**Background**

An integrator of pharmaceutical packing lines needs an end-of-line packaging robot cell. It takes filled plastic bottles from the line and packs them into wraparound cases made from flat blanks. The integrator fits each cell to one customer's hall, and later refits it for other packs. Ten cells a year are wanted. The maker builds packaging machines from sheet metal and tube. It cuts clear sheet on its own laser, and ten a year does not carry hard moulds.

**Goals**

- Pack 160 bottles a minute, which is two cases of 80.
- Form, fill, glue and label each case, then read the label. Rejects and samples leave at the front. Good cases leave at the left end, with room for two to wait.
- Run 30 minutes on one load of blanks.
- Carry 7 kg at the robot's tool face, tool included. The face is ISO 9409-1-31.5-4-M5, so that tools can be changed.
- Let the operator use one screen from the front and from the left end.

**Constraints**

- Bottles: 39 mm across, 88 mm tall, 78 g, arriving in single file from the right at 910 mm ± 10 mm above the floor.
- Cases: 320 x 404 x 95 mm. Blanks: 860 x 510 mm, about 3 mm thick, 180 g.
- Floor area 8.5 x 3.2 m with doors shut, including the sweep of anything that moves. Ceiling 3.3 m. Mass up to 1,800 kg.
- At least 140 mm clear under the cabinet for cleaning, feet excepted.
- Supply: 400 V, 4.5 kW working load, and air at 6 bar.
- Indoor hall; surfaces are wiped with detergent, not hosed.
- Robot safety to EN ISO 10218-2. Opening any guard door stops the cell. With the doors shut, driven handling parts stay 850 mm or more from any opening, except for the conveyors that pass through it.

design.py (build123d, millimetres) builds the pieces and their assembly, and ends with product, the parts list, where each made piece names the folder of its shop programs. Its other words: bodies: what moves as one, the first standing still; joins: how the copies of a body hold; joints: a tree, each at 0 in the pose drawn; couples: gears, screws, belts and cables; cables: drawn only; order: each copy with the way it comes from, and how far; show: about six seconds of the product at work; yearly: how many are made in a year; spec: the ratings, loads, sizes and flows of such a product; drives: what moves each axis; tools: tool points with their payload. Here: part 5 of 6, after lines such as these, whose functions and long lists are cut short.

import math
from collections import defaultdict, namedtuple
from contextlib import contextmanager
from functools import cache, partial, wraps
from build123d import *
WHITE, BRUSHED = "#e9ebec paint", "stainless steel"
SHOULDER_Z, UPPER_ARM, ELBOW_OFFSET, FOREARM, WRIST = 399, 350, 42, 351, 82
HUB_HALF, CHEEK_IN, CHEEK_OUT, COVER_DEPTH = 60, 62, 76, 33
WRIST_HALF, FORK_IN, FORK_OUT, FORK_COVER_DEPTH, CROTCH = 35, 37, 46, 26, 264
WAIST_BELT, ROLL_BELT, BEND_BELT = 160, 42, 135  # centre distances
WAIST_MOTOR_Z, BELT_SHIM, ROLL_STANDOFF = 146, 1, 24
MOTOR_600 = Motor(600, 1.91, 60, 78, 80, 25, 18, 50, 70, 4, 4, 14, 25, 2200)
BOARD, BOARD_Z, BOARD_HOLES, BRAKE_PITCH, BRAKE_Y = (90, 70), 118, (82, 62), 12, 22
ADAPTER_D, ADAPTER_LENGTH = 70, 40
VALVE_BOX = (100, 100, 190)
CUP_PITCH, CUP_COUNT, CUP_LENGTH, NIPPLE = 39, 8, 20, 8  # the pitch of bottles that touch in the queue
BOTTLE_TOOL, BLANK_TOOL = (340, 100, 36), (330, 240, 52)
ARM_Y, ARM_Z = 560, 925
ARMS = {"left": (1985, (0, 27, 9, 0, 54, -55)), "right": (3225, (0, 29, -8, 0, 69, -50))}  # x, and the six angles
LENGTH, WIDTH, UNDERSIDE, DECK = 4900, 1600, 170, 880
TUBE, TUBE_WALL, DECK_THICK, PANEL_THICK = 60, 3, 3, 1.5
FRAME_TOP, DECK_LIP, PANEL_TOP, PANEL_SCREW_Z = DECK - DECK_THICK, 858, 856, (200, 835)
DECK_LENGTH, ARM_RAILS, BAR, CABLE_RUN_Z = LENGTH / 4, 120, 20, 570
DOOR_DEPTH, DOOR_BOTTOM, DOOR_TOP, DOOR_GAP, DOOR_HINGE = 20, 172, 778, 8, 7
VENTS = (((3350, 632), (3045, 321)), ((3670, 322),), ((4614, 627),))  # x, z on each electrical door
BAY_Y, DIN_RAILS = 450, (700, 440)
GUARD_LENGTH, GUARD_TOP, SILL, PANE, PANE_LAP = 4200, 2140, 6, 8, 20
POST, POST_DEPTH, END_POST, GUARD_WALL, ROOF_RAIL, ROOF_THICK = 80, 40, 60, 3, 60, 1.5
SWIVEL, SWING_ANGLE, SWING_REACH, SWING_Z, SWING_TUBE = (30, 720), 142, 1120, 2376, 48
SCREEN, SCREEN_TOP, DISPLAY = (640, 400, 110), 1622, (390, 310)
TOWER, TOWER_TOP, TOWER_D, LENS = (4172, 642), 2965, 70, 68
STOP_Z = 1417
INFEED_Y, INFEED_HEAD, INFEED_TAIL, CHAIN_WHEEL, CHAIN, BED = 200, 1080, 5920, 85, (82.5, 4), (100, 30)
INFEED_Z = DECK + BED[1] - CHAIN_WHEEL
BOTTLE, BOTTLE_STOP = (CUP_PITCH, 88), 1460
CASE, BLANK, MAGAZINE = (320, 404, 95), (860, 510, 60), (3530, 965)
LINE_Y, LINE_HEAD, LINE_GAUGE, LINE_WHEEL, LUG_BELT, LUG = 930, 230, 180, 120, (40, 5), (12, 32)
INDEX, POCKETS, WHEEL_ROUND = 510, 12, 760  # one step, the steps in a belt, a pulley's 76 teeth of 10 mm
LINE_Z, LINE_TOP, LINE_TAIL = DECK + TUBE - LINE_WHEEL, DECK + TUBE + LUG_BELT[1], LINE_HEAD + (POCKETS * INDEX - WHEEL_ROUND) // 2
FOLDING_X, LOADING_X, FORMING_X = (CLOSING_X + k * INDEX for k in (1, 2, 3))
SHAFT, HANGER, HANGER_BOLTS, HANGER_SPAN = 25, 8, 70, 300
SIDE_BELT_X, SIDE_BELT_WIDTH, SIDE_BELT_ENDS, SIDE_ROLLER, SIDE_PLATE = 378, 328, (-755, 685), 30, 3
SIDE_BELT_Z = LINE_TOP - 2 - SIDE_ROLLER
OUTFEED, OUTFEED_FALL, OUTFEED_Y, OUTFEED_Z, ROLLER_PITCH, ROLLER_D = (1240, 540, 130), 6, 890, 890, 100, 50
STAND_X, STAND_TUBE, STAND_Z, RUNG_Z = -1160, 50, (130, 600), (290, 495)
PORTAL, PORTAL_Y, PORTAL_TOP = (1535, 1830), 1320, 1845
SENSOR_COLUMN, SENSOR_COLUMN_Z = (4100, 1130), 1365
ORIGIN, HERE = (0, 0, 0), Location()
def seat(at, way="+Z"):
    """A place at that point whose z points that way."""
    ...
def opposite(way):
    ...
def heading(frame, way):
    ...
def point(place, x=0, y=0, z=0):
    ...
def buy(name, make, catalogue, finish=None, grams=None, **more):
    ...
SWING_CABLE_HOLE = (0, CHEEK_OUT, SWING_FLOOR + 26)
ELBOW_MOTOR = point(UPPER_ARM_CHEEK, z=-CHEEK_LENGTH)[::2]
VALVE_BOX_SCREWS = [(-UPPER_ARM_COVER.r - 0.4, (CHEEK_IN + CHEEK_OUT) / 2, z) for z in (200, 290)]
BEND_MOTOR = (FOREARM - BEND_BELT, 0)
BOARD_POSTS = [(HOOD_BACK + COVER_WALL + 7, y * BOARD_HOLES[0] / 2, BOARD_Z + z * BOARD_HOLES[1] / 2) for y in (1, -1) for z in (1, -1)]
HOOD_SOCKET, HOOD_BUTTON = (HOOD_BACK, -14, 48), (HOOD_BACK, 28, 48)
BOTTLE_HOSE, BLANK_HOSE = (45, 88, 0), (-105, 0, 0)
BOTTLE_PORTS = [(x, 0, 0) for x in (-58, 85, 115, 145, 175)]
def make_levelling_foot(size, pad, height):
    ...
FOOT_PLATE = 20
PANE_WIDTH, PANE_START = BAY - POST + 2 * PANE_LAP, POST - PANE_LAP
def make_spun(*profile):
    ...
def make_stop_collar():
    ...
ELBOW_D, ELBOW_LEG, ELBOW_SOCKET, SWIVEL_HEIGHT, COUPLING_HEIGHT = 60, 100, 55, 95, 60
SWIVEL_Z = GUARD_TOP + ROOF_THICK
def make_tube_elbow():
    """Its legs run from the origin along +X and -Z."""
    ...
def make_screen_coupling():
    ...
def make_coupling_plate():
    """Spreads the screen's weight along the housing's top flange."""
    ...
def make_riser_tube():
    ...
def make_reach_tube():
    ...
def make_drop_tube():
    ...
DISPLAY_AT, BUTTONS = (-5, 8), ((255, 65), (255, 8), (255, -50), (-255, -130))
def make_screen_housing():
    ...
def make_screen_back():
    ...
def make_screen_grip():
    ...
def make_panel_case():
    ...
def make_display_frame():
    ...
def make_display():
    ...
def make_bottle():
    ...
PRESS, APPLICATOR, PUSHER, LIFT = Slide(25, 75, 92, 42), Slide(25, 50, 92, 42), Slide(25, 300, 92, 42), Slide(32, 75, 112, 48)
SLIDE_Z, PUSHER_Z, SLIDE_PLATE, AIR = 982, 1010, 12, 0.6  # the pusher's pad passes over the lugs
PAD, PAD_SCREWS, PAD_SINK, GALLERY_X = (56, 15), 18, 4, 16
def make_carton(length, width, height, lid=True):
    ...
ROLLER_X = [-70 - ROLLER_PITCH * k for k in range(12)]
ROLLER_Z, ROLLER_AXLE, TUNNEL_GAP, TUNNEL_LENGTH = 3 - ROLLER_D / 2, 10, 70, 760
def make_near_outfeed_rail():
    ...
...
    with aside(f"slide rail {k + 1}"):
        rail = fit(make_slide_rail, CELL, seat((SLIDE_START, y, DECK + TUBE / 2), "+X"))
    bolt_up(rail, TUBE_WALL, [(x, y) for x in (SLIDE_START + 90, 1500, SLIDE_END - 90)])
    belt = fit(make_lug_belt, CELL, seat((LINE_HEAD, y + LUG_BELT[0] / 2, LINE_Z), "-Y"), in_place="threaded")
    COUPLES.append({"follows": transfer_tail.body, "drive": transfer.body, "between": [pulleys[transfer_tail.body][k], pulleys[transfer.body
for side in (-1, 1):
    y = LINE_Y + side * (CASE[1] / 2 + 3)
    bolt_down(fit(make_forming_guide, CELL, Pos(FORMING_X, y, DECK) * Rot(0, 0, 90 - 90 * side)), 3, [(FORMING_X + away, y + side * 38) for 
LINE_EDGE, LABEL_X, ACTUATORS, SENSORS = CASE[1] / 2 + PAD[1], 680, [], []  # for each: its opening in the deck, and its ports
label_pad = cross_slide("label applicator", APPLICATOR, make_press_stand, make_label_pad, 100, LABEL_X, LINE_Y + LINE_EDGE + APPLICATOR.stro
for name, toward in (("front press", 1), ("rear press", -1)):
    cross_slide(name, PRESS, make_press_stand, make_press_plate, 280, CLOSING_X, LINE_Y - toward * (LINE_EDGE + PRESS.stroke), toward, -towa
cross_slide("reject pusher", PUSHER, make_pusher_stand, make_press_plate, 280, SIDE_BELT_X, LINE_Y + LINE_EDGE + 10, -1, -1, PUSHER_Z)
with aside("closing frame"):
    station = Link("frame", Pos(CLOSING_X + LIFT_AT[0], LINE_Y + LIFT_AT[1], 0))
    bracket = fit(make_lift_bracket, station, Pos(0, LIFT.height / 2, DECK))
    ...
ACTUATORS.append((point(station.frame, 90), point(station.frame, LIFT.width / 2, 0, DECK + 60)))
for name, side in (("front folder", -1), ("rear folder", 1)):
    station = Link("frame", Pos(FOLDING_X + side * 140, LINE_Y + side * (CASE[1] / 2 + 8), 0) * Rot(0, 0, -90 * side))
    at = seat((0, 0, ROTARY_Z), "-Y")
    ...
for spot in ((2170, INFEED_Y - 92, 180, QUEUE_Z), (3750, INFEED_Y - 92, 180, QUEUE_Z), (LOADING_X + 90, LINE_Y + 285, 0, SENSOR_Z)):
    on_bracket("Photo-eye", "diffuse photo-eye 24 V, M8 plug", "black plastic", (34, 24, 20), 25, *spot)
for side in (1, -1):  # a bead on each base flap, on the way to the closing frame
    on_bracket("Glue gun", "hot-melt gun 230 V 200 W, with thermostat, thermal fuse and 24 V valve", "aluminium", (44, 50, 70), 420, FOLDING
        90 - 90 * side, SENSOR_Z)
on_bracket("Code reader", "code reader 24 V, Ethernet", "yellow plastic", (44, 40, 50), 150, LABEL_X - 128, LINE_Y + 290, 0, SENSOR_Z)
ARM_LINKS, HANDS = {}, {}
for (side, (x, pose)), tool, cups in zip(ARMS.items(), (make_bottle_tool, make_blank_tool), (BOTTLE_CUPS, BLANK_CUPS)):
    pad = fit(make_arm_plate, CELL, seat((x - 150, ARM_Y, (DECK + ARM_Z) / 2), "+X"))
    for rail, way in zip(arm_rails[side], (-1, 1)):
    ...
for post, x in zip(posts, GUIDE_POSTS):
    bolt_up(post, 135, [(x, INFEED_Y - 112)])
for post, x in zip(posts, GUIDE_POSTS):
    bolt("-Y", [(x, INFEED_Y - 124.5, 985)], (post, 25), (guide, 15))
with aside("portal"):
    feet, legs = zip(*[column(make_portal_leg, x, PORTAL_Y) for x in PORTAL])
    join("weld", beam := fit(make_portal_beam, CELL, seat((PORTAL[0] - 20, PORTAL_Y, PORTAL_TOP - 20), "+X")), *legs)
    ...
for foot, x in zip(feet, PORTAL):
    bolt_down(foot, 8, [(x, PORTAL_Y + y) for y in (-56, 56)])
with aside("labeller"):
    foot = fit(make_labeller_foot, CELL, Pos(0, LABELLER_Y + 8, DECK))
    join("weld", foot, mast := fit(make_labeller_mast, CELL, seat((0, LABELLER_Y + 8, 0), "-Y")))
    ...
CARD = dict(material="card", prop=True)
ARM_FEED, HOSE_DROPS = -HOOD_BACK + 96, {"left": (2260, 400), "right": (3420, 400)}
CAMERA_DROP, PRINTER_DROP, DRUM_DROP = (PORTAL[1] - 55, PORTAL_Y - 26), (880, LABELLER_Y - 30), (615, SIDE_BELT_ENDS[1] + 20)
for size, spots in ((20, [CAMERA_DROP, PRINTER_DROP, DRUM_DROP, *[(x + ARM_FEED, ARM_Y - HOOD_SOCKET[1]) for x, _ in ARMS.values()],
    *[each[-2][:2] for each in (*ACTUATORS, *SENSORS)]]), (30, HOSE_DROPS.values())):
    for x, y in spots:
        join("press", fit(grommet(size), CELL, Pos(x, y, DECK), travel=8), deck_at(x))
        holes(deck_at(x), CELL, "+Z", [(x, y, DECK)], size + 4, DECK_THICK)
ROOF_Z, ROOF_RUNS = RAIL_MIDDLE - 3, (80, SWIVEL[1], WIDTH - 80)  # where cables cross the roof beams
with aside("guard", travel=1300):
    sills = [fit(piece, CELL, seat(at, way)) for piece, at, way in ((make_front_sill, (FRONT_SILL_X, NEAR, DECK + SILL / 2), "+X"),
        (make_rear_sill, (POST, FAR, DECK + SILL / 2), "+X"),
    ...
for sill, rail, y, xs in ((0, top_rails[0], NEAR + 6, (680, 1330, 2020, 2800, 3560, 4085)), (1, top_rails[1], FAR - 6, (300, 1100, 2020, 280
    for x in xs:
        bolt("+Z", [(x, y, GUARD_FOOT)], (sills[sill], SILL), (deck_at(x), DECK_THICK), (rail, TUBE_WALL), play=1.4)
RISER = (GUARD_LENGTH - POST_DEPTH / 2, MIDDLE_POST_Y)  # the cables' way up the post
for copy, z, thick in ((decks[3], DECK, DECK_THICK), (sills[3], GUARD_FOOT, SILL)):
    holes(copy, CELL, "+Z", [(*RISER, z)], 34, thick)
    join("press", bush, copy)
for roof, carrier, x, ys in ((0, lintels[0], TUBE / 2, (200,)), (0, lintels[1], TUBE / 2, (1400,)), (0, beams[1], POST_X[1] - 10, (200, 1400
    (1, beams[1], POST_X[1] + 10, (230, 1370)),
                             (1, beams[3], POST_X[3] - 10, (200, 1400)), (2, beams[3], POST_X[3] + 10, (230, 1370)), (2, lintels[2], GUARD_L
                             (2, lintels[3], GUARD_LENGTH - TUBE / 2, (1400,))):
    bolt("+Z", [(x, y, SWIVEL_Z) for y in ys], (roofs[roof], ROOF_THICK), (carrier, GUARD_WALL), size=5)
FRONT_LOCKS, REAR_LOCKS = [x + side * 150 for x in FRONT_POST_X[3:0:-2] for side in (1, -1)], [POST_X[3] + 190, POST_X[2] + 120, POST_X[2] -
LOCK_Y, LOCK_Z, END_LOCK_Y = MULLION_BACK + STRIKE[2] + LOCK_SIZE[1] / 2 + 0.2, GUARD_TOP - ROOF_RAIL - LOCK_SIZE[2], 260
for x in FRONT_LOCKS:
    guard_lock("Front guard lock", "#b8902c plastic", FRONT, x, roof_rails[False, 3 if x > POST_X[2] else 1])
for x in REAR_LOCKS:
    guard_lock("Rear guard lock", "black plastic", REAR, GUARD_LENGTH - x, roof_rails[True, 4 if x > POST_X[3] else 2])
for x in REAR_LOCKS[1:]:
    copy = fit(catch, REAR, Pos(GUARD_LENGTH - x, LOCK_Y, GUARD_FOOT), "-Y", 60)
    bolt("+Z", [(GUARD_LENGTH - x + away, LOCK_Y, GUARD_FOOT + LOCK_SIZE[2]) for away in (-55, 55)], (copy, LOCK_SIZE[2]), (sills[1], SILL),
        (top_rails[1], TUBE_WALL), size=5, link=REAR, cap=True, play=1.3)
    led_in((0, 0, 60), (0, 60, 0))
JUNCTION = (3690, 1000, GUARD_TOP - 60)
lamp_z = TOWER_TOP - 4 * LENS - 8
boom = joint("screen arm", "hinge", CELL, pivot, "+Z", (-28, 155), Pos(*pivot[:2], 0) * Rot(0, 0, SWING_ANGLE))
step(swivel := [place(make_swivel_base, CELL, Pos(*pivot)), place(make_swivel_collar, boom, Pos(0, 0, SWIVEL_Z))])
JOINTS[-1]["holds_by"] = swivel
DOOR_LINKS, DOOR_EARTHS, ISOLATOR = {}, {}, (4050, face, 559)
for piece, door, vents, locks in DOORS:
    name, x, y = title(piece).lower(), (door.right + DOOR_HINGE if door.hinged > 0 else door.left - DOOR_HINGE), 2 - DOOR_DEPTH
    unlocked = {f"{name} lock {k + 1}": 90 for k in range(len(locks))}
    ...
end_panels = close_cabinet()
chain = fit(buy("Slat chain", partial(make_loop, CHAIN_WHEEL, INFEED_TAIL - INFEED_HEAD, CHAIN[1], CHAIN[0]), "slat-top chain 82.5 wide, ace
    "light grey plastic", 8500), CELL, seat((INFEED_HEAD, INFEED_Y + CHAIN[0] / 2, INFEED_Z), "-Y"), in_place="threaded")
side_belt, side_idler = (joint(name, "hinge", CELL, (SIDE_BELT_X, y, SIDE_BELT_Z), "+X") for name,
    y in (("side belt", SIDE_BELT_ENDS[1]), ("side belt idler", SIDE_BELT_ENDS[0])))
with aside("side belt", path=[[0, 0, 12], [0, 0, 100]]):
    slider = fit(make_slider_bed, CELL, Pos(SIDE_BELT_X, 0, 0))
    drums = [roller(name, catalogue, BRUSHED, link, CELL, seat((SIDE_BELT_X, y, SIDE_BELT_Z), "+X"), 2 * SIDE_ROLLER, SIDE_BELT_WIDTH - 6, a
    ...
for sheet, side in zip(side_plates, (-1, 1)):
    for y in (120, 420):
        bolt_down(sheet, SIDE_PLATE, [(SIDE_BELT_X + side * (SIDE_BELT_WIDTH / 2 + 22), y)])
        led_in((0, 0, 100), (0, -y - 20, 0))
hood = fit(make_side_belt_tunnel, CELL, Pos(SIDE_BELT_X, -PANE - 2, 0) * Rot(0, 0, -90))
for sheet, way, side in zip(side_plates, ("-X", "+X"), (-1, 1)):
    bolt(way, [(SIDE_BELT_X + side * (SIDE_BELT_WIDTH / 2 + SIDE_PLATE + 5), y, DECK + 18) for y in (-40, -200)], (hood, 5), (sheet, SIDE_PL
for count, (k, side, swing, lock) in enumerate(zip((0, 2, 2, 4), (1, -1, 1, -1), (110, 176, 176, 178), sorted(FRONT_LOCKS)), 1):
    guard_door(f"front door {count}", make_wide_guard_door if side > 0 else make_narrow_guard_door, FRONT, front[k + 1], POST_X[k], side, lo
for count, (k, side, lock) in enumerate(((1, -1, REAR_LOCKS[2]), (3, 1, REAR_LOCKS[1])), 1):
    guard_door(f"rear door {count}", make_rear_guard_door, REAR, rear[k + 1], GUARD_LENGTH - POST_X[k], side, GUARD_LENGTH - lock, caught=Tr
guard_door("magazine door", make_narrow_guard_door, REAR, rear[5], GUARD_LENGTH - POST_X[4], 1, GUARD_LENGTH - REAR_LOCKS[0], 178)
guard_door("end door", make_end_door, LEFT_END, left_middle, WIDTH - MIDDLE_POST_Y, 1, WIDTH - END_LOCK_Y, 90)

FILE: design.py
STOP = "emergency stop button, 40 mm mushroom, two contacts, 24 V 3 A"
mushroom = buy("Stop mushroom", partial(make_spun, (0, 12), (13, 12), (13, 24), (20, 26), (20, 34), (12, 40), (0, 41)), STOP, "red plastic", 25)
collar = buy("Stop collar", make_stop_collar, STOP, "yellow plastic", 30)


def stop_button(link, at, wall, thick):
    step(parts := [place(piece, link, seat(at, "-Y")) for piece in (collar, mushroom)], link, "-Y", 20)
    bolt("-Y", [(at[0], at[1] - 6, at[2] + away) for away in (-27, 27)], (parts[0], 6), (wall, thick), size=4, link=link)
    holes(wall, link, "-Y", [at], 16, thick)


STOP_X = PANE_START - 29
stop_button(CELL, (STOP_X, 0, STOP_Z), front[0], GUARD_WALL)

# ---------------------------------------------------------------- screen arm
socket_at = ELBOW_LEG - ELBOW_SOCKET
riser = fit(make_riser_tube, boom, Pos(0, 0, SWIVEL_Z + 50))
first = fit(make_tube_elbow, boom, Pos(0, 0, SWING_Z))
reach = fit(make_reach_tube, boom, seat((socket_at, 0, SWING_Z), "+X"), "+X", 70)
second = fit(make_tube_elbow, boom, Pos(SWING_REACH, 0, SWING_Z) * Rot(0, 0, 180), "+X", 70)
drop = fit(make_drop_tube, boom, Pos(SWING_REACH, 0, SCREEN_TOP + 15), "-Z", 70)
width, height, depth = SCREEN
screen = Link(boom.body, Pos(*point(boom.frame, SWING_REACH)[:2], SCREEN_TOP - height / 2) * Pos(0, -depth / 2, 0))
with aside("screen", way="-Z", travel=70):
    housing = fit(make_screen_housing, screen, seat(ORIGIN, "+Y"), "-Y")
    coupling = fit(make_screen_coupling, screen, Pos(0, depth / 2, height / 2))
    spreader = fit(make_coupling_plate, screen, Pos(0, depth / 2, height / 2 - 7), "+Y", depth)
    bolt("-Z", [(x, depth / 2, height / 2 - 7) for x in (-33, 33)], (spreader, 5), (housing, 2), (coupling, 22), link=screen, locked=True)
    for copy, under, thick in ((housing, 0, 2), (spreader, 2, 5)):
        holes(copy, screen, "+Z", [(0, depth / 2, height / 2 - under)], 40, thick)
    for way, side in (("-X", 1), ("+X", -1)):
        grip = fit(make_screen_grip, screen, Pos(side * (width / 2 + 20), 15, -height / 2 - 8), opposite(way), 20)
        bolt(way, [(side * (width / 2 - 2), 25, z) for z in (-165, 165)], (housing, 2), (grip, 40), link=screen)
    at = seat((DISPLAY_AT[0], 0, -DISPLAY_AT[1]), "-Y")
    step(parts := [place(piece, screen, at) for piece in (make_panel_case, make_display_frame, make_display)], screen, "-Y", 60)
    join("glue", *parts)  # bonded by the panel's maker
    bolt("+Y", [point(at, a * 186, b * 100, -2) for a in (1, -1) for b in (1, -1)], (housing, 2), (parts[0], 10), size=4, link=screen)
    for x, z in BUTTONS:
        panel_device("Push button", "illuminated push button 22 mm, 24 V 3 A", BRUSHED, screen, (x, 0, z), "-Y", 2, ((15, 0), (15, 5), (11, 5), (11, 8)), shank=35,
            wall=housing)
    stop_button(screen, (255, 0, -135), housing, 2)
    with aside("screen back", screen, "+Y", 30):
        lid = fit(make_screen_back, screen, seat((0, depth + 8, 0), "-Y"), "+Y", 30)
    for way, side in (("+Z", 1), ("-Z", -1)):
        bolt(way, [(x, depth - 7, side * height / 2) for x in (-250, 250)], (housing, 2), (lid, 2), size=4, link=screen)
for fitting, tubes in ((swivel[1], [riser]), (first, [riser, reach]), (second, [reach, drop]), (coupling, [drop])):
    join("clamp", fitting, *tubes)

# ---------------------------------------------------------------- outfeed
length, width, height = OUTFEED
track = Link("frame", Pos(-22, OUTFEED_Y, OUTFEED_Z - 5) * Rot(0, -OUTFEED_FALL, 0))
with aside("outfeed", way="-X", travel=100):
    rails = [fit(make_far_outfeed_rail, track)]
    for k, x in enumerate(ROLLER_X, 1):
        link = joint(f"outfeed roller {k}", "hinge", track, (x, 0, ROLLER_Z), "+Y")
        step(roller("Gravity roller", "gravity roller 50 mm, stainless, sprung 10 mm axle", BRUSHED, link, track, seat((x, 0, ROLLER_Z), "+Y"), ROLLER_D, width - 10,
            ROLLER_AXLE, width, 1200), track, "-Y", 10)
    rails.insert(0, fit(make_near_outfeed_rail, track, way="-Y", travel=20))
    stop = fit(make_end_stop, track, way="-X", travel=40)
    for rail, way, side in zip(rails, ("-Y", "+Y"), (-1, 1)):
        bolt(way, [(11 - length, side * (width / 2 + 3), z) for z in (-22, -105)], (stop, 3), (rail, 3), size=5, link=track)
    with aside("stand", way="-Z", travel=100):
        legs = [fit(make_stand_leg, CELL, Pos(STAND_X, OUTFEED_Y + side * (width - STAND_TUBE) / 2, STAND_Z[0])) for side in (-1, 1)]
        for z in RUNG_Z:
            join("weld", fit(make_stand_rung, CELL, seat((STAND_X, OUTFEED_Y - width / 2 + STAND_TUBE, z), "+Y"), "+X", 60), *legs)
        gussets = []
        for leg, way, side in zip(legs, ("-Y", "+Y"), (-1, 1)):
            join("weld", leg, fit(make_leg_plug, CELL, Pos(STAND_X, OUTFEED_Y + side * (width - STAND_TUBE) / 2, STAND_Z[0] - FOOT_PLATE), "-Z", 20))
            gussets.append(fit(make_stand_gusset, CELL, seat((STAND_X, OUTFEED_Y + side * width / 2 + 3 * (side > 0), STAND_Z[1]), "-Y"), way, 20))
            join("weld", leg, gussets[-1])
        foot = buy("Stand foot", partial(make_levelling_foot, 16, 80, STAND_Z[0] + 20), "levelling foot M16, 80 mm pad with anchor lug, stainless", BRUSHED, 550)
        for side in (-1, 1):
            locked_foot(foot, 16, Pos(STAND_X, OUTFEED_Y + side * (width - STAND_TUBE) / 2, 0) * Rot(0, 0, -45), STAND_Z[0] - FOOT_PLATE)
    for rail, gusset, way, side in zip(rails, gussets, ("-Y", "+Y"), (-1, 1)):
        bolt(way, [(x, side * (width / 2 + 3), 17 - height) for x in (55 - length, 145 - length)], (gusset, 3), (rail, 3), link=track)
for rail, sheet, way, side in zip(rails, end_panels, ("-Y", "+Y"), (-1, 1)):
    y, z = OUTFEED_Y + side * width / 2, PANEL_SCREW_Z[1]
    bracket = fit(make_outfeed_bracket, CELL, Location(Plane((-PANEL_THICK, y, z), x_dir=(0, 0, side), z_dir=(-1, 0, 0))), way, 20)
    bolt("-X", [(-PANEL_THICK - 3, y + side * 24, z)], (bracket, 3), (sheet, PANEL_THICK), (top_ends[0], TUBE_WALL))
    bolt(way, [(-52, y + side * 3, z - 5)], (bracket, 3), (rail, 3))
hood = fit(make_outfeed_tunnel, track, Pos(-TUNNEL_GAP - TUNNEL_LENGTH, 0, 0))
for rail, way, side in zip(rails, ("-Y", "+Y"), (-1, 1)):
    bolt(way, [(x, side * (width / 2 + 5), -46) for x in (-810, -420, -120)], (hood, 5), (rail, 3), size=5, link=track, play=1)

# ---------------------------------------------------------------- a finished case, and a row of bottles
carried = joint("closed case", "slide", track, (CASE[0] / 2 - length, 0, 3), "+Z", (0, 100), loose=True)
fit(buy("Closed case", partial(make_carton, *CASE), "wraparound case of bottles, closed", "white card", 6500, **CARD), carried, Pos(CASE[0] / 2 - length - 4, 0, 3),
    travel=100)
BOTTLE_Z = INFEED_Z + CHAIN_WHEEL + CHAIN[1]

for k in range(CUP_COUNT):
    bottle = fit(make_bottle, CELL, Pos(BOTTLE_STOP + CUP_PITCH * (k + 0.5), INFEED_Y, BOTTLE_Z), path=[[0, 0, 1], [INFEED_TAIL - INFEED_HEAD, 0, 0]])
    join("rests", bottle, chain)


# ---------------------------------------------------------------- cables and tubes
POWER, SIGNAL, SERVO, SAFETY, EARTH, TUBING, CONDUIT = "black rubber", "grey rubber", "orange rubber", "yellow rubber", "green rubber", "#7fb4dc plastic", "black plastic"
LANE = 5.5


def wire_arm(links):
    """One cable for each motor, with its brake and encoder, through every hollow joint on the way."""
    base, swing, upper, elbow, fore, wrist, _ = links
    (x, y, z), (motor_x, motor_z), over = point(HERE, *HOOD_SOCKET), ELBOW_MOTOR, CHEEK_OUT + 15
    start, waist_end, floor = x + 14, WAIST_MOTOR_Z - MOTOR_600.stator - MOTOR_600.brake - MOTOR_600.encoder, SWING_CABLE_HOLE[2]
    wire(5, SERVO, *on(base, (start, y + 9, z), (-204, y + 9, z), (-198, 0, waist_end - 11), (-WAIST_BELT - 4, 0, waist_end - 11), (-WAIST_BELT, 0, waist_end + 4)), r=15)
    for axis, lane in zip(range(2, 7), (2 * LANE, LANE, 0, -LANE, -2 * LANE)):
        way = on(base, (start, y, z + lane), (start + 9, y, z + lane), (-194, -42, z + lane), (-134, -42, z + lane), (-112, -22, z + lane), (-50, 0, z + lane),
            (-lane, 0, z + lane))
        way += on(swing, (-lane, 0, floor), (-lane, over, floor), (-lane, over, SHOULDER_Z - 80))
        if axis == 2:
            wire(5, SERVO, *way, *on(upper, (0, over - 3, -50), (0, over - 3, -29)), r=15)
            continue
        way += on(swing, (56 - lane, over, SHOULDER_Z - 40), (56 - lane, over, SHOULDER_Z + 34))
        way += on(upper, (-lane, over, 66), (-lane, over, 34.5), (-lane, 18, 34.5), (-lane - 10, 18, 76), (motor_x - lane, 44, motor_z - 42))
        if axis == 3:
            wire(5, SERVO, *way, *on(upper, (motor_x, 62, motor_z - 20), (motor_x, 56, motor_z), (motor_x, 30, motor_z)), r=15)
            continue
        way += on(upper, (motor_x - lane, 44, motor_z), (motor_x - lane, over, motor_z), (-lane, over, UPPER_ARM)) + on(elbow, (-lane, 12, 0))
        if axis == 4:
            wire(5, SERVO, *way, *on(elbow, (-34, 4, 36), (-34, 0, ELBOW_OFFSET + ROLL_BELT), (5, 0, ELBOW_OFFSET + ROLL_BELT)), r=15)
            continue
        lane, beside, over_fork = lane + 1.5 * LANE, BEND_MOTOR[0] - 24.5, FORK_OUT + 12
        way += on(elbow, (36, 0, ELBOW_OFFSET + lane)) + on(fore, (160, 0, lane), (beside, 8, lane), (beside, over_fork, lane))
        if axis == 5:
            wire(5, SERVO, *way, *on(fore, (BEND_MOTOR[0], over_fork, lane), (BEND_MOTOR[0], 31, lane)), r=15)
        else:
            wire(5, SERVO, *way, *on(fore, (FOREARM - 8, over_fork, lane)), *on(wrist, (-13, 19, 0)), r=15)
    board = BOARD_POSTS[0][0] + 1.6
    brakes = [((y + 3 * (k - 1.5), z + 10), (BRAKE_PITCH * (k - 2.5), BOARD_Z + BRAKE_Y), 14) for k in range(6)]
    for (from_y, from_z), (to_y, to_z), depth in (((y - 8, z + 8), (-33, BOARD_Z - 10), 14), (HOOD_BUTTON[1:], (31, BOARD_Z - 10), 18), *brakes):
        wire(3, SIGNAL, *on(base, (x + depth, from_y, from_z), (board + 22, from_y, from_z), (board + 22, to_y, to_z), (board, to_y, to_z)), r=9)


def terminal(name, y, side):
    """The height at which a cable meets a rail device: side 1 on top, -1 underneath."""
    device = DEVICE[name]
    return device.z + side * (device.height / 2 - RAIL_STEP[0] * (BAY_Y - 3 - y > RAIL_STEP[1] * device.depth))


def lanes():
    """Places (y, z) side by side in the run between the bay's two rails."""
    while True:
        yield from ((BAY_Y - 50 + 10 * a, CABLE_RUN_Z + 11 * b) for b in range(6) for a in range(5))


def from_bay(name, x, y=None):
    """From a device on a rail, along the run to x, and across to y."""
    (lane_y, lane_z), device = next(LANES), DEVICE[name]
    start = device.x + 2 * (lane_z - 597) / 5
    return [(start, lane_y, terminal(name, lane_y, -1 if device.z > lane_z else 1)), (start, lane_y, lane_z), (x, lane_y, lane_z), (x, y or lane_y, lane_z)]


def to_door(name, link, x, z, y):
    """Round the door's hinge, with slack, to a device on its back."""
    hinge = next(each["at"][0] for each in JOINTS if each["name"] == link.body)
    inside = hinge + math.copysign(70, x - hinge)
    way = from_bay(name, inside, 130)
    return [*way, (inside, 130, 740), *on(link, (inside, 60, 740), (x, 85, 740), (x, 85, z), (x, y, z))]


LANES = lanes()
for links in ARM_LINKS.values():
    wire_arm(links)

# Mains and 24 V in the bay
front_y = BAY_Y - 40
wire(14, POWER, point(Pos(*INLET), 36), (DEVICE["Terminal block"].x - 30, *INLET[1:]), (DEVICE["Terminal block"].x - 30, front_y, INLET[2]),
    (DEVICE["Terminal block"].x - 30, front_y, terminal("Terminal block", front_y, -1)), r=45)
for name, dz in (("Terminal block", 6), ("Circuit breaker", -6)):
    wire(10, POWER, *to_door(name, DOOR_LINKS["isolator door"], ISOLATOR[0], ISOLATOR[2] + dz, ISOLATOR[1] + 50))
way = from_bay("Terminal block", FRAME_EARTH[0], 130)
wire(6, EARTH, *way, (FRAME_EARTH[0], 100, FRAME_EARTH[2]), point(Pos(*FRAME_EARTH), y=16), r=18)
for name, (x, y, z) in DOOR_EARTHS.items():
    wire(5, EARTH, *to_door("Terminal block", DOOR_LINKS[name], x, z, y + 16))
for k, (source, load, d, finish) in enumerate((("Circuit breaker", "First contactor", 10, POWER), ("First contactor", "Second contactor", 10, POWER),
    ("Circuit breaker", "Power supply", 8, POWER), ("Power supply", "Safety controller", 5, SIGNAL),
                                               ("Power supply", "Machine controller", 5, SIGNAL), ("Power supply", "Network switch", 5, SIGNAL),
                                               ("Safety controller", "First contactor", 5, SAFETY),
                                               ("Safety controller", "Second contactor", 5, SAFETY), ("Machine controller", "Network switch", 6, SIGNAL))):
    (a, b), y, z = (DEVICE[source], DEVICE[load]), BAY_Y - 14 - 7 * k, 790 + 11 * (k % 3)
    wire(d, finish, (a.x + 12, y, terminal(source, y, 1)), (a.x + 12, y, z), (b.x - 12, y, z), (b.x - 12, y, terminal(load, y, 1)), r=3 * d)
for load, feeds in (("Branch breakers", [("Second contactor", 10, POWER, -100)]),
    *[(name, [("Branch breakers", 8, POWER, -20), ("Network switch", 6, SIGNAL, 20)]) for name, *_ in RAIL_DEVICES[1][:3]]):
    for source, d, finish, away in feeds:
        way = from_bay(source, DEVICE[load].x + away)
        wire(d, finish, *way, (*way[-1][:2], terminal(load, way[-1][1], 1)), r=3 * d)
for link, vents in zip(map(DOOR_LINKS.get, DOOR_EARTHS), VENTS):
    for x, z in vents:
        wire(4, SIGNAL, *to_door("Power supply", link, x - 50, z - 52, 45 - DOOR_DEPTH))

# Arm controllers, conveyor motors, glue and air
SHELF = {name: [(x, y, SHELF_Z + size[2]) for x, y in spots] for name, _, _, size, _, spots in SHELF_DEVICES}
for (x, y, top), (side, (arm_x, _)) in zip(SHELF["Arm controller"], ARMS.items()):
    for source, d, finish, away in (("Branch breakers", 10, POWER, 190), ("Safety controller", 6, SAFETY, 160), ("Network switch", 6, SIGNAL, 130)):
        way = from_bay(source, x + away)
        wire(d, finish, *way, (*way[-1][:2], top), r=3 * d)
    socket_end = point(ARM_LINKS[side][0].frame * Pos(*HOOD_SOCKET), -26)
    wire(16, POWER, (x - 150, y + 170, top), (x - 150, y + 170, 680), (arm_x + ARM_FEED, socket_end[1], 680), (arm_x + ARM_FEED, *socket_end[1:]), socket_end)
for d, finish, away in ((10, SERVO, 0), (6, SIGNAL, 30)):
    wire(d, finish, *from_bay("Servo drive", LINE_HEAD, HANGER_Y[1] + 200 + away), (LINE_HEAD, HANGER_Y[1] + 200 + away, LINE_Z - 40))
for d, finish, away in ((9, SERVO, 180), (5, SIGNAL, 225)):
    way = from_bay("Infeed inverter", INFEED_HEAD - away, INFEED_HANGER_Y + HANGER + 54)
    wire(d, finish, *way, (*way[-1][:2], INFEED_Z - 94))
for source, name, d, finish, away in (("Branch breakers", "Glue melter", 10, POWER, 60), ("Machine controller", "Glue melter", 6, SIGNAL, 90),
    ("Safety controller", "Air unit", 5, SAFETY, 60), ("Machine controller", "Valve island", 8, SIGNAL, 90)):
    x, y, top = SHELF[name][0]
    way = from_bay(source, x + away, y - 200)
    wire(d, finish, *way, (x + away, y - 200, max(top + 50, way[-1][2])), (x + away, y, max(top + 50, way[-1][2])), (x + away, y, top))
(unit_x, unit_y, unit_top), (island_x, island_y, island_top) = SHELF["Air unit"][0], SHELF["Valve island"][0]
wire(12, TUBING, point(Pos(*AIR_INLET), -14), (unit_x + 100, *AIR_INLET[1:]), (unit_x + 100, unit_y, AIR_INLET[2]), (unit_x + 100, unit_y, unit_top), r=36)
wire(12, TUBING, (unit_x, unit_y, unit_top), (unit_x, unit_y, unit_top + 60), (unit_x, island_y + 35, unit_top + 60), (unit_x, island_y + 35, island_top))

# Stations on the deck
for k, (opening, port) in enumerate(ACTUATORS):
    for count, away in enumerate((-5, 5)):
        x, y, z = island_x - 100 + 13 * k, island_y - 40 + 20 * count, 420 + 16 * k + 8 * count
        wire(6, TUBING, (x, y, island_top), (x, y, z), (opening[0] + away, y, z), (opening[0] + away, opening[1] - 3, z),
            (opening[0] + away, opening[1] - 3, port[2] + 2 * away), (*port[:2], port[2] + 2 * away), r=18)
    wire(4, SIGNAL, *from_bay("Machine controller", opening[0], opening[1] + 5), (opening[0], opening[1] + 5, port[2]), port)
(x, y, _), z = ACTUATORS[0][0], 400
wire(6, TUBING, (island_x + 95, island_y, island_top), (island_x + 95, island_y, z), (x, island_y, z), (x, y + 6, z), (x, y + 6, SLIDE_Z + 60),
    *on(label_pad, (-115, PAD[1] / 2, SLIDE_Z + 60), (-115, PAD[1] / 2, SLIDE_Z + GALLERY_X), (-44, PAD[1] / 2, SLIDE_Z + GALLERY_X)), r=18)
for name, opening, port in SENSORS:
    if name == "Glue gun":  # a heated hose, with the gun's leads inside it
        x, y, top = SHELF["Glue melter"][0]
        y += opening[1] / 8 - 200
        wire(14, POWER, (x - 180, y, top - 20), (opening[0], y, top - 20), (*opening[:2], top - 20), port, r=60)
    else:
        wire(5, SIGNAL, *from_bay("Network switch" if name == "Code reader" else "Machine controller", *opening[:2]), (*opening[:2], port[2]), port)
wire(7, SIGNAL, *from_bay("Network switch", *CAMERA_DROP), (*CAMERA_DROP, DECK + 50), (PORTAL[1], CAMERA_DROP[1], DECK + 130), (PORTAL[1], CAMERA_DROP[1], CAMERA[2]),
    (CAMERA[0] - 45, CAMERA_DROP[1], CAMERA[2]))
wire(9, SIGNAL, *from_bay("Machine controller", *PRINTER_DROP), (*PRINTER_DROP, PRINTER[2] - 130), (PRINTER[0] + 75, PRINTER_DROP[1], PRINTER[2] - 130))
# The drum motor's cable holds its encoder's leads too.
wire(8, SERVO, *from_bay("Belt inverter", *DRUM_DROP), (*DRUM_DROP, SIDE_BELT_Z), (SIDE_BELT_X + SIDE_BELT_WIDTH / 2 + SIDE_PLATE + 4, SIDE_BELT_ENDS[1], SIDE_BELT_Z),
    r=24)

# Up the cable post and along the roof: tower, screen, stop buttons, guard locks
RISER_LANES = iter([(a, b) for a in (-8, 0, 8) for b in (-8, 0, 8)])


def to_roof(name, y, x):
    """From a device in the bay to the run at y under the roof, and along it to x."""
    a, b = next(RISER_LANES)
    way = from_bay(name, BAY_X[0] - 30, RISER[1] + b)
    return [*way, (RISER[0] + a, *way[-1][1:]), (RISER[0] + a, RISER[1] + b, ROOF_Z + a), (4080 + a, RISER[1] + b, ROOF_Z + a), (4080 + a, y, ROOF_Z + a / 2),
        (x, y, ROOF_Z + a / 2)]


wire(6, SIGNAL, *to_roof("Machine controller", 0, 0)[:5], (RISER[0] - 8, RISER[1] - 8, GUARD_TOP - 250), (*TOWER, GUARD_TOP - 100), (*TOWER, lamp_z - 118))
way = to_roof("Safety controller", ROOF_RUNS[0] + 4, 200)
wire(5, SAFETY, *way, (130, 60, ROOF_Z), (STOP_X, 60, ROOF_Z), (STOP_X, 45, STOP_Z), (STOP_X, 0, STOP_Z))
for xs, y, inner in ((FRONT_LOCKS, ROOF_RUNS[0] - 4, LOCK_Y + 13), (REAR_LOCKS, ROOF_RUNS[2], WIDTH - LOCK_Y - 13)):
    ends = [[(x + away, y, ROOF_Z), (x + away, y, LOCK_Z + 20), (x + away, inner, LOCK_Z + 20)] for x in xs for away in (30, -30)]
    wire(5, SAFETY, *to_roof("Safety controller", y, xs[0] + 30)[:-1], *ends[0])
    for leaving, reaching in zip(ends[1::2], ends[2::2]):
        wire(5, SAFETY, *leaving[::-1], *reaching)
    if xs is FRONT_LOCKS:
        wire(5, SAFETY, *ends[-1][::-1], (200, y, ROOF_Z), (110, END_LOCK_Y, ROOF_Z - 20), (110, END_LOCK_Y, LOCK_Z + 20), (LOCK_Y + 13, END_LOCK_Y, LOCK_Z + 20))
for name, d, finish, away, end in (("Network switch", 8, SIGNAL, -4, (DISPLAY_AT[0], 48, 0)), ("Safety controller", 6, SAFETY, 4, (255, 0, -135))):
    down = on(screen, (away, SCREEN[2] / 2, SCREEN[1] / 2 - 10), (away, 85, SCREEN[1] / 2 - 70), (end[0], 85, end[2]), end)
    wire(d, finish, *to_roof(name, SWIVEL[1] + away, SWIVEL[0]), *on(boom, (0, -away, SWING_Z), (SWING_REACH, -away, SWING_Z)), *down, r=30)
for x, z in BUTTONS:
    wire(4, SIGNAL, *on(screen, (x, 35, z), (x, 66, z), (0.6 * x, 66, z / 2), (0.6 * x, 50, z / 2)), r=12)
for name, finish, away in (("Machine controller", SIGNAL, 12), ("Power supply", SIGNAL, -12)):
    wire(6, finish, *to_roof(name, JUNCTION[1] + away, JUNCTION[0] + 45))

# ---------------------------------------------------------------- conduits: air and signals to each valve box, vacuum from there to the tool, and from the roof to the stack sensor
depth, _, height = VALVE_BOX
for side, inlet, loop, sag in (("left", point(Pos(*BOTTLE_HOSE), z=-24), (((1570, 440, 1640), (0.55, -0.1, 0.85)), ((1850, 420, 1765), (1, -0.1, -0.1))),
    (((2150, 430, 1315), (0.95, 0, -0.35)), ((2310, 420, 1100), (0, -0.1, -1)))),
                               ("right", point(Pos(*BLANK_HOSE), z=-16), (((2620, 520, 1610), (0.55, -0.3, 0.8)), ((2830, 430, 1685), (1, -0.2, -0.15))),
                               (((3440, 400, 1245), (0.85, 0, -0.55)), ((3580, 400, 1120), (0, 0, -1)), ((3450, 400, 1010), (-0.7, 0, -0.7))))):
    hand, (_, swing, upper, elbow, fore, *_), drop = HANDS[side], ARM_LINKS[side], HOSE_DROPS[side]
    box = upper.frame * Pos(VALVE_BOX_SCREWS[0][0] - 4 - depth / 2, VALVE_BOX_Y, VALVE_BOX_Z)
    entry = (point(box, z=height), heading(box, "-Z")) if side == "left" else (point(box, depth / 2, 28, 40), heading(box, "-X"))
    hose(28, CONDUIT, (hand, point(hand.frame, *inlet), heading(hand.frame, "-Z")), (fore, *loop[0]), (elbow, *loop[1]), (upper, *entry))
    stops = [(upper, point(box), heading(box, "-Z")), (swing, *sag[0]), *[(CELL, *stop) for stop in sag[1:]], (CELL, (*drop, DECK + 10), (0, 0, -1))]
    hose(28, CONDUIT, *stops, (CELL, (*drop, DECK - 60), (0, 0, -1)))
    signal, air = ([(link, Vector(at) + (0, away, 0), -Vector(way)) for link, at, way in stops[::-1]] for away in (5, -5))
    wire(8, SIGNAL, *from_bay("Machine controller", drop[0], drop[1] + 5), (drop[0], drop[1] + 5, DECK - 55), onward=signal)
    x = unit_x - (90 if side == "left" else 60)
    wire(10, TUBING, (x, unit_y, unit_top), (x, unit_y, 640), (x, drop[1] - 5, 640), (drop[0], drop[1] - 5, 640), (drop[0], drop[1] - 5, DECK - 55), onward=air)
hose(28, CONDUIT, (CELL, JUNCTION, (0, 0, -1)), (CELL, (3900, 1000, 1820), (0.7, 0, -0.7)), (CELL, (4070, 1010, 1570), (0.1, 0.1, -1)),
    (CELL, (SENSOR_COLUMN[0] - 34, 1050, SENSOR_COLUMN_Z - 2), (0, 0, -1)))
hand = HANDS["left"]
for k, port in enumerate(BOTTLE_PORTS):
    wire(6, SIGNAL, *on(hand, (port[0], 0, -10), (port[0], 0, -48), (port[0], BOTTLE_HOSE[1] - 3 * k + 6, -42),
        (BOTTLE_HOSE[0] + math.copysign(13, port[0]), BOTTLE_HOSE[1] - 3 * k + 6, -14)), r=18)


def reach_to(side, x, y, cups_z, tool_heading, roll=0):
    """The six joint values that hold the tool level with its flange over x, y."""
    base_x, pose = ARMS[side]
    tool = ADAPTER_LENGTH + CUP_LENGTH + (BOTTLE_TOOL if side == "left" else BLANK_TOOL)[2]
    out, up, fore = math.hypot(x - base_x, y - ARM_Y), cups_z + tool + WRIST - ARM_Z - SHOULDER_Z, math.hypot(FOREARM, ELBOW_OFFSET)
    span, waist = math.hypot(out, up), math.degrees(math.atan2(ARM_Y - y, base_x - x))
    rise = math.atan2(up, out) + math.acos((UPPER_ARM ** 2 + span ** 2 - fore ** 2) / (2 * UPPER_ARM * span))
    dip = math.degrees(math.atan2(UPPER_ARM * math.sin(rise) - up, out - UPPER_ARM * math.cos(rise)) + math.atan2(ELBOW_OFFSET, FOREARM))
    shoulder = 90 - math.degrees(rise)
    angles = (waist, shoulder, dip - shoulder, roll, 90 - dip, waist - 90 - tool_heading)
    return {link.body: round(angle - drawn, 1) for link, angle, drawn in zip(ARM_LINKS[side][1:], angles, pose)}


PICK, LOAD = (BOTTLE_STOP + 2 * CUP_PITCH, INFEED_Y), (LOADING_X - 2 * CUP_PITCH, LINE_Y)
BOTTLE_TOP, STACK_TOP = BOTTLE_Z + BOTTLE[1], DECK + 3 + BLANK[2]
GRIP = (30, -25)  # the tool lies across the blank's base, off its middle toward the arm
STACK, FORM = (MAGAZINE[0] + BLANK[0] / 2 - CASE[2] - CASE[0] / 2 + GRIP[0], MAGAZINE[1] + GRIP[1]), (FORMING_X + GRIP[0], LINE_Y + GRIP[1])
HOME = {link.body: 0 for links in ARM_LINKS.values() for link in links[1:]}
SHOW = [
    {"move": {**reach_to("left", *PICK, BOTTLE_TOP + 150, 0), **reach_to("right", 3300, 1000, 1300, -70), "infeed": 200}, "seconds": 0.8},
    {"move": {**reach_to("right", *STACK, 1180, -90), "infeed": 320}, "seconds": 0.5},
    {"move": {**reach_to("left", *PICK, BOTTLE_TOP + 2, 0), **reach_to("right", *STACK, STACK_TOP + 4, -90)}, "seconds": 0.5},
    {"move": {**reach_to("left", *PICK, BOTTLE_TOP + 200, 0), **reach_to("right", *STACK, 1200, -90, 8)}, "seconds": 0.5},
    {"move": {**reach_to("left", 1640, 820, 1280, -10, 20), **reach_to("right", 3200, 960, 1260, -90, -20), "infeed": 480}, "seconds": 0.7},
    {"move": {**reach_to("left", *LOAD, 1180, 0), **reach_to("right", *FORM, 1150, -90), "infeed": 620}, "seconds": 0.7},
    {"move": {**reach_to("left", *LOAD, LINE_TOP + BOTTLE[1] + 4, 0), **reach_to("right", *FORM, LINE_TOP + 6, -90), "front folder": 90, "rear folder": 90,
    "front press": PRESS.stroke, "rear press": PRESS.stroke, "closing frame": -LIFT.stroke, "label applicator": APPLICATOR.stroke}, "seconds": 0.6},
    {"move": {**reach_to("left", *LOAD, 1220, 0), **reach_to("right", *FORM, 1180, -90), "front folder": 0, "rear folder": 0, "front press": 0, "rear press": 0,
    "closing frame": 0, "label applicator": 0, "reject pusher": PUSHER.stroke}, "seconds": 0.8},
    {"move": {**HOME, "reject pusher": 0, "case transfer": round(360 * INDEX / WHEEL_ROUND), "side belt": 400}, "seconds": 1.2},
]

if __name__ == "__main__":
    assembly = Compound(children=[
        *copies("Front bottom rail"),  # Front bottom rail
        *copies("Rear bottom rail"),  # Rear bottom rail
        *copies("End rail"),  # End rail
        *copies("Floor rail"),  # Floor rail
        *copies("Upright"),  # Upright
        *copies("Lower bay rail"),  # Lower bay rail
        *copies("Front top rail"),  # Front top rail
        *copies("Rear top rail"),  # Rear top rail
        *copies("Cross rail"),  # Cross rail
        *copies("Arm rail"),  # Arm rail
        *copies("Upper bay rail"),  # Upper bay rail
        *copies("Head hanger"),  # Head hanger
        *copies("Motor hanger"),  # Motor hanger
        *copies("Tail hanger"),  # Tail hanger
        *copies("Infeed hanger"),  # Infeed hanger
        *copies("Foot plate"),  # Foot plate
        *copies("Cable bar"),  # Cable bar
        *copies("Chain bar"),  # Chain bar
        *copies("Earth stud"),  # Earth stud
        *copies("Levelling foot"),  # Levelling foot
        *copies("Nut M20"),  # Nut M20
        *copies("Backplate"),  # Backplate
        *copies("Din rail"),  # Din rail
        *copies("Button screw M5x10"),  # Button screw M5x10
        *copies("Rivet nut M5"),  # Rivet nut M5
        *copies("Terminal block"),  # Terminal block
        *copies("Circuit breaker"),  # Circuit breaker
        *copies("First contactor"),  # First contactor
        *copies("Second contactor"),  # Second contactor
        *copies("Power supply"),  # Power supply
        *copies("Safety controller"),  # Safety controller
        *copies("Machine controller"),  # Machine controller
        *copies("Network switch"),  # Network switch
        *copies("Servo drive"),  # Servo drive
        *copies("Infeed inverter"),  # Infeed inverter
        *copies("Belt inverter"),  # Belt inverter
        *copies("Branch breakers"),  # Branch breakers
        *copies("Button screw M6x16"),  # Button screw M6x16
        *copies("Rivet nut M6"),  # Rivet nut M6
        *copies("Shelf"),  # Shelf
        *copies("Arm controller"),  # Arm controller
        *copies("Button screw M6x12"),  # Button screw M6x12
        *copies("Glue melter"),  # Glue melter
        *copies("Air unit"),  # Air unit
        *copies("Valve island"),  # Valve island
        *copies("Loading floor"),  # Loading floor
        *copies("Button screw M5x12"),  # Button screw M5x12
        *copies("Outfeed floor"),  # Outfeed floor
        *copies("Front bay floor"),  # Front bay floor
        *copies("Rear bay floor"),  # Rear bay floor
        *copies("Transfer gear motor"),  # Transfer gear motor
        *copies("Transfer gear output"),  # Transfer gear output
        *copies("Cap screw M8x20, thread lock"),  # Cap screw M8x20, thread lock
        *copies("Transfer pulley"),  # Transfer pulley
        *copies("Transfer shaft"),  # Transfer shaft
        *copies("Parallel key"),  # Parallel key
        *copies("Bearing housing"),  # Bearing housing
        *copies("Bearing insert"),  # Bearing insert
        *copies("Cap screw M8x25, thread lock"),  # Cap screw M8x25, thread lock
        *copies("Cap screw M8x30, thread lock"),  # Cap screw M8x30, thread lock
        *copies("Nut M8"),  # Nut M8
        *copies("Infeed gear motor"),  # Infeed gear motor
        *copies("Infeed gear output"),  # Infeed gear output
        *copies("Chain sprocket"),  # Chain sprocket
        *copies("Outfeed deck"),  # Outfeed deck
        *copies("Loading deck"),  # Loading deck
        *copies("Forming deck"),  # Forming deck
        *copies("Infeed deck"),  # Infeed deck
        *copies("Infeed bed"),  # Infeed bed
        *copies("Rail post"),  # Rail post
        *copies("Button screw M6x40"),  # Button screw M6x40
        *copies("Lower guide rail"),  # Lower guide rail
        *copies("Upper guide rail"),  # Upper guide rail
        *copies("Chain idler axle"),  # Chain idler axle
        *copies("Chain idler shell"),  # Chain idler shell
        *copies("Tail plate"),  # Tail plate
        *copies("Button screw M8x16, thread lock"),  # Button screw M8x16, thread lock
        *copies("Slide rail"),  # Slide rail
        *copies("Lug belt"),  # Lug belt
        *copies("Forming guide"),  # Forming guide
        *copies("Press stand"),  # Press stand
        *copies("Cylinder 25x50 body"),  # Cylinder 25x50 body
        *copies("Cylinder 25x50 rods"),  # Cylinder 25x50 rods
        *copies("Button screw M5x10, thread lock"),  # Button screw M5x10, thread lock
        *copies("Label pad"),  # Label pad
        *copies("Button screw M5x20, thread lock"),  # Button screw M5x20, thread lock
        *copies("Button screw M6x16, thread lock"),  # Button screw M6x16, thread lock
        *copies("Cylinder 25x75 body"),  # Cylinder 25x75 body
        *copies("Cylinder 25x75 rods"),  # Cylinder 25x75 rods
        *copies("Press plate"),  # Press plate
        *copies("Pusher stand"),  # Pusher stand
        *copies("Cylinder 25x300 body"),  # Cylinder 25x300 body
        *copies("Cylinder 25x300 rods"),  # Cylinder 25x300 rods
        *copies("Lift bracket"),  # Lift bracket
        *copies("Cylinder 32x75 body"),  # Cylinder 32x75 body
        *copies("Cylinder 32x75 rods"),  # Cylinder 32x75 rods
        *copies("Closing arm"),  # Closing arm
        *copies("Button screw M6x20, thread lock"),  # Button screw M6x20, thread lock
        *copies("Closing frame"),  # Closing frame
        *copies("Button screw M6x12, thread lock"),  # Button screw M6x12, thread lock
        *copies("Folder bracket"),  # Folder bracket
        *copies("Rotary case"),  # Rotary case
        *copies("Rotary shaft"),  # Rotary shaft
        *copies("Folder paddle"),  # Folder paddle
        *copies("Station bracket"),  # Station bracket
        *copies("Photo-eye"),  # Photo-eye
        *copies("Button screw M4x10"),  # Button screw M4x10
        *copies("Glue gun"),  # Glue gun
        *copies("Code reader"),  # Code reader
        *copies("Arm plate"),  # Arm plate
        *copies("Cap screw M12x25, thread lock"),  # Cap screw M12x25, thread lock
        *copies("Arm base"),  # Arm base
        *copies("Waist circular spline"),  # Waist circular spline
        *copies("Waist flexspline"),  # Waist flexspline
        *copies("Waist wave generator"),  # Waist wave generator
        *copies("Pulley 5M 40 teeth bore 45"),  # Pulley 5M 40 teeth bore 45
        *copies("Cap screw M5x20, thread lock"),  # Cap screw M5x20, thread lock
        *copies("V-ring 142"),  # V-ring 142
        *copies("Belt shim"),  # Belt shim
        *copies("Waist motor bracket"),  # Waist motor bracket
        *copies("Motor stator 600 W"),  # Motor stator 600 W
        *copies("Motor rotor 600 W"),  # Motor rotor 600 W
        *copies("Motor brake 600 W"),  # Motor brake 600 W
        *copies("Motor encoder 600 W"),  # Motor encoder 600 W
        *copies("Cap screw M4x10, thread lock"),  # Cap screw M4x10, thread lock
        *copies("Pulley 5M 40 teeth bore 14"),  # Pulley 5M 40 teeth bore 14
        *copies("Cap screw M5x12, thread lock"),  # Cap screw M5x12, thread lock
        *copies("Timing belt 520"),  # Timing belt 520
        *copies("Swing"),  # Swing
        *copies("Cap screw M6x22, thread lock"),  # Cap screw M6x22, thread lock
        *copies("Floor cover"),  # Floor cover
        *copies("Cap screw M4x12, thread lock"),  # Cap screw M4x12, thread lock
        *copies("Upper arm"),  # Upper arm
        *copies("Shoulder circular spline"),  # Shoulder circular spline
        *copies("Shoulder flexspline"),  # Shoulder flexspline
        *copies("Shoulder wave generator"),  # Shoulder wave generator
        *copies("Bearing 6818 outer ring"),  # Bearing 6818 outer ring
        *copies("Bearing 6818 inner ring"),  # Bearing 6818 inner ring
        *copies("Shoulder trunnion"),  # Shoulder trunnion
        *copies("Cap screw M5x16, thread lock"),  # Cap screw M5x16, thread lock
        *copies("Cap screw M4x16, thread lock"),  # Cap screw M4x16, thread lock
        *copies("Elbow housing"),  # Elbow housing
        *copies("Elbow circular spline"),  # Elbow circular spline
        *copies("Elbow flexspline"),  # Elbow flexspline
        *copies("Elbow wave generator"),  # Elbow wave generator
        *copies("Cap screw M5x18, thread lock"),  # Cap screw M5x18, thread lock
        *copies("Bearing 6813 outer ring"),  # Bearing 6813 outer ring
        *copies("Bearing 6813 inner ring"),  # Bearing 6813 inner ring
        *copies("Elbow trunnion"),  # Elbow trunnion
        *copies("Pulley 5M 30 teeth bore 30"),  # Pulley 5M 30 teeth bore 30
        *copies("Elbow motor plate"),  # Elbow motor plate
        *copies("Motor stator 400 W"),  # Motor stator 400 W
        *copies("Motor rotor 400 W"),  # Motor rotor 400 W
        *copies("Motor brake 400 W"),  # Motor brake 400 W
        *copies("Motor encoder 400 W"),  # Motor encoder 400 W
        *copies("Pulley 5M 30 teeth bore 14"),  # Pulley 5M 30 teeth bore 14
        *copies("Timing belt 550"),  # Timing belt 550
        *copies("Roll circular spline"),  # Roll circular spline
        *copies("Roll flexspline"),  # Roll flexspline
        *copies("Roll wave generator"),  # Roll wave generator
        *copies("Pulley 3M 32 teeth bore 22"),  # Pulley 3M 32 teeth bore 22
        *copies("Standoff"),  # Standoff

        *copies("Cap screw M3x12, thread lock"),  # Cap screw M3x12, thread lock
        *copies("V-ring 80"),  # V-ring 80
        *copies("Roll motor plate"),  # Roll motor plate
        *copies("Motor stator 100 W"),  # Motor stator 100 W
        *copies("Motor rotor 100 W"),  # Motor rotor 100 W
        *copies("Motor brake 100 W"),  # Motor brake 100 W
        *copies("Motor encoder 100 W"),  # Motor encoder 100 W
        *copies("Cap screw M3x8, thread lock"),  # Cap screw M3x8, thread lock
        *copies("Pulley 3M 32 teeth bore 8"),  # Pulley 3M 32 teeth bore 8
        *copies("Timing belt 180"),  # Timing belt 180
        *copies("Forearm"),  # Forearm
        *copies("Cap screw M3x14, thread lock"),  # Cap screw M3x14, thread lock
        *copies("Blanking plug"),  # Blanking plug
        *copies("Wrist housing"),  # Wrist housing
        *copies("Bend circular spline"),  # Bend circular spline
        *copies("Bend flexspline"),  # Bend flexspline
        *copies("Bend wave generator"),  # Bend wave generator
        *copies("Bearing 6810 outer ring"),  # Bearing 6810 outer ring
        *copies("Bearing 6810 inner ring"),  # Bearing 6810 inner ring
        *copies("Wrist trunnion"),  # Wrist trunnion
        *copies("Bend motor plate"),  # Bend motor plate
        *copies("Cap screw M4x8, thread lock"),  # Cap screw M4x8, thread lock
        *copies("Timing belt 366"),  # Timing belt 366
        *copies("Flange circular spline"),  # Flange circular spline
        *copies("Flange flexspline"),  # Flange flexspline
        *copies("Flange wave generator"),  # Flange wave generator
        *copies("Motor stator 50 W"),  # Motor stator 50 W
        *copies("Motor rotor 50 W"),  # Motor rotor 50 W
        *copies("Motor brake 50 W"),  # Motor brake 50 W
        *copies("Motor encoder 50 W"),  # Motor encoder 50 W
        *copies("Cap screw M3x10, thread lock"),  # Cap screw M3x10, thread lock
        *copies("Tool flange"),  # Tool flange
        *copies("Swing gasket"),  # Swing gasket
        *copies("Swing cover"),  # Swing cover
        *copies("Upper arm gasket"),  # Upper arm gasket
        *copies("Upper arm cover"),  # Upper arm cover
        *copies("Forearm gasket"),  # Forearm gasket
        *copies("Forearm cover"),  # Forearm cover
        *copies("Elbow cover"),  # Elbow cover
        *copies("Base hood"),  # Base hood
        *copies("Arm socket"),  # Arm socket
        *copies("Lock nut M32"),  # Lock nut M32
        *copies("Brake release button"),  # Brake release button
        *copies("Lock nut M16"),  # Lock nut M16
        *copies("Brake board"),  # Brake board
        *copies("Tapping screw"),  # Tapping screw
        *copies("Dowel"),  # Dowel
        *copies("Tool adapter"),  # Tool adapter
        *copies("Bottle tool"),  # Bottle tool
        *copies("Suction cup"),  # Suction cup
        *copies("Valve box plate"),  # Valve box plate
        *copies("Valve box"),  # Valve box
        *copies("Cap screw M12x35, thread lock"),  # Cap screw M12x35, thread lock
        *copies("Blank tool"),  # Blank tool
        *copies("Guide block"),  # Guide block
        *copies("Guide post"),  # Guide post
        *copies("Pick guide"),  # Pick guide
        *copies("Bottle stop"),  # Bottle stop
        *copies("Magazine plate"),  # Magazine plate
        *copies("Magazine angle"),  # Magazine angle
        *copies("Column foot"),  # Column foot
        *copies("Sensor column"),  # Sensor column
        *copies("Stack sensor"),  # Stack sensor
        *copies("Button screw M6x20"),  # Button screw M6x20
        *copies("Portal leg"),  # Portal leg
        *copies("Portal beam"),  # Portal beam
        *copies("Pattern camera"),  # Pattern camera
        *copies("Labeller foot"),  # Labeller foot
        *copies("Labeller mast"),  # Labeller mast
        *copies("Label printer"),  # Label printer
        *copies("Button screw M8x20, thread lock"),  # Button screw M8x20, thread lock
        *copies("Reel spindle"),  # Reel spindle
        *copies("Label reel"),  # Label reel
        *copies("Open case"),  # Open case
        *copies("Blank stack"),  # Blank stack
        *copies("Grommet 20"),  # Grommet 20
        *copies("Grommet 30"),  # Grommet 30
        *copies("Front sill"),  # Front sill
        *copies("Rear sill"),  # Rear sill
        *copies("Outfeed sill"),  # Outfeed sill
        *copies("Infeed sill"),  # Infeed sill
        *copies("Near corner post"),  # Near corner post
        *copies("Side post"),  # Side post
        *copies("Mullion"),  # Mullion
        *copies("Hinge post"),  # Hinge post
        *copies("End post"),  # End post
        *copies("Far corner post"),  # Far corner post
        *copies("Pane post"),  # Pane post
        *copies("Cable post"),  # Cable post
        *copies("Single roof rail"),  # Single roof rail
        *copies("Double roof rail"),  # Double roof rail
        *copies("Short roof rail"),  # Short roof rail
        *copies("Roof beam"),  # Roof beam
        *copies("Cable bush"),  # Cable bush
        *copies("Near outfeed lintel"),  # Near outfeed lintel
        *copies("Far outfeed lintel"),  # Far outfeed lintel
        *copies("Near infeed lintel"),  # Near infeed lintel
        *copies("Far infeed lintel"),  # Far infeed lintel
        *copies("Grommet 32"),  # Grommet 32
        *copies("Grommet 12"),  # Grommet 12
        *copies("Riser bush"),  # Riser bush
        *copies("Discharge skid"),  # Discharge skid
        *copies("Outfeed roof"),  # Outfeed roof
        *copies("Middle roof"),  # Middle roof
        *copies("Infeed roof"),  # Infeed roof
        *copies("Front guard lock"),  # Front guard lock
        *copies("Cap screw M5x55, thread lock"),  # Cap screw M5x55, thread lock
        *copies("Rear guard lock"),  # Rear guard lock
        *copies("Door catch"),  # Door catch
        *copies("Cap screw M5x60, thread lock"),  # Cap screw M5x60, thread lock
        *copies("Junction box"),  # Junction box
        *copies("Tower pole"),  # Tower pole
        *copies("Tower base"),  # Tower base
        *copies("Blue lens"),  # Blue lens
        *copies("Green lens"),  # Green lens
        *copies("Yellow lens"),  # Yellow lens
        *copies("Red lens"),  # Red lens
        *copies("Tower cap"),  # Tower cap
        *copies("Button screw M5x16"),  # Button screw M5x16
        *copies("Nut M5"),  # Nut M5
        *copies("Swivel base"),  # Swivel base
        *copies("Swivel collar"),  # Swivel collar
        *copies("Swivel plate"),  # Swivel plate
        *copies("Cap screw M8x90, thread lock"),  # Cap screw M8x90, thread lock
        *copies("Left service door"),  # Left service door
        *copies("Cabinet hinge fixed leaf"),  # Cabinet hinge fixed leaf
        *copies("Cabinet hinge door leaf"),  # Cabinet hinge door leaf
        *copies("Lock housing"),  # Lock housing
        *copies("Lock spindle"),  # Lock spindle
        *copies("Lock nut M22"),  # Lock nut M22
        *copies("Lock cam"),  # Lock cam
        *copies("Button screw M5x8, thread lock"),  # Button screw M5x8, thread lock
        *copies("Right service door"),  # Right service door
        *copies("Window door"),  # Window door
        *copies("Door pull"),  # Door pull
        *copies("Door window"),  # Door window
        *copies("Controller door"),  # Controller door
        *copies("Vent"),  # Vent
        *copies("Button screw M4x8"),  # Button screw M4x8
        *copies("Isolator door"),  # Isolator door
        *copies("Isolator"),  # Isolator
        *copies("Drive door"),  # Drive door
        *copies("First front panel"),  # First front panel
        *copies("Corner panel"),  # Corner panel
        *copies("Fascia"),  # Fascia
        *copies("Rear panel"),  # Rear panel
        *copies("Near end panel"),  # Near end panel
        *copies("Far end panel"),  # Far end panel
        *copies("Infeed end panel"),  # Infeed end panel
        *copies("Mains gland"),  # Mains gland
        *copies("Air inlet"),  # Air inlet
        *copies("Pipe lock nut"),  # Pipe lock nut
        *copies("Slat chain"),  # Slat chain
        *copies("Slider bed"),  # Slider bed
        *copies("Drum motor axle"),  # Drum motor axle
        *copies("Drum motor shell"),  # Drum motor shell
        *copies("Belt idler axle"),  # Belt idler axle
        *copies("Belt idler shell"),  # Belt idler shell
        *copies("Side belt"),  # Side belt
        *copies("Left belt plate"),  # Left belt plate
        *copies("Right belt plate"),  # Right belt plate
        *copies("Side belt tunnel"),  # Side belt tunnel
        *copies("Narrow pane"),  # Narrow pane
        *copies("Button screw M5x20"),  # Button screw M5x20
        *copies("Rear pane"),  # Rear pane
        *copies("Outfeed pane"),  # Outfeed pane
        *copies("Near infeed pane"),  # Near infeed pane
        *copies("Far infeed pane"),  # Far infeed pane
        *copies("Side belt pane"),  # Side belt pane
        *copies("Wide guard door"),  # Wide guard door
        *copies("Guard hinge fixed leaf"),  # Guard hinge fixed leaf
        *copies("Guard hinge door leaf"),  # Guard hinge door leaf
        *copies("Lock actuator"),  # Lock actuator
        *copies("Button screw M4x12"),  # Button screw M4x12
        *copies("Narrow guard door"),  # Narrow guard door
        *copies("Rear guard door"),  # Rear guard door
        *copies("Catch plate"),  # Catch plate
        *copies("End door"),  # End door
        *copies("Stop collar"),  # Stop collar
        *copies("Stop mushroom"),  # Stop mushroom
        *copies("Button screw M4x16"),  # Button screw M4x16
        *copies("Rivet nut M4"),  # Rivet nut M4
        *copies("Riser tube"),  # Riser tube
        *copies("Tube elbow"),  # Tube elbow
        *copies("Reach tube"),  # Reach tube
        *copies("Drop tube"),  # Drop tube
        *copies("Screen housing"),  # Screen housing
        *copies("Screen coupling"),  # Screen coupling
        *copies("Coupling plate"),  # Coupling plate
        *copies("Screen grip"),  # Screen grip
        *copies("Panel case"),  # Panel case
        *copies("Display frame"),  # Display frame
        *copies("Display"),  # Display
        *copies("Push button"),  # Push button
        *copies("Screen back"),  # Screen back
        *copies("Far outfeed rail"),  # Far outfeed rail
        *copies("Gravity roller axle"),  # Gravity roller axle
        *copies("Gravity roller shell"),  # Gravity roller shell
        *copies("Near outfeed rail"),  # Near outfeed rail
        *copies("End stop"),  # End stop
        *copies("Stand leg"),  # Stand leg
        *copies("Stand rung"),  # Stand rung
        *copies("Leg plug"),  # Leg plug
        *copies("Stand gusset"),  # Stand gusset
        *copies("Stand foot"),  # Stand foot
        *copies("Nut M16"),  # Nut M16
        *copies("Outfeed bracket"),  # Outfeed bracket
        *copies("Outfeed tunnel"),  # Outfeed tunnel
        *copies("Closed case"),  # Closed case
        *copies("Bottle"),  # Bottle
    ])
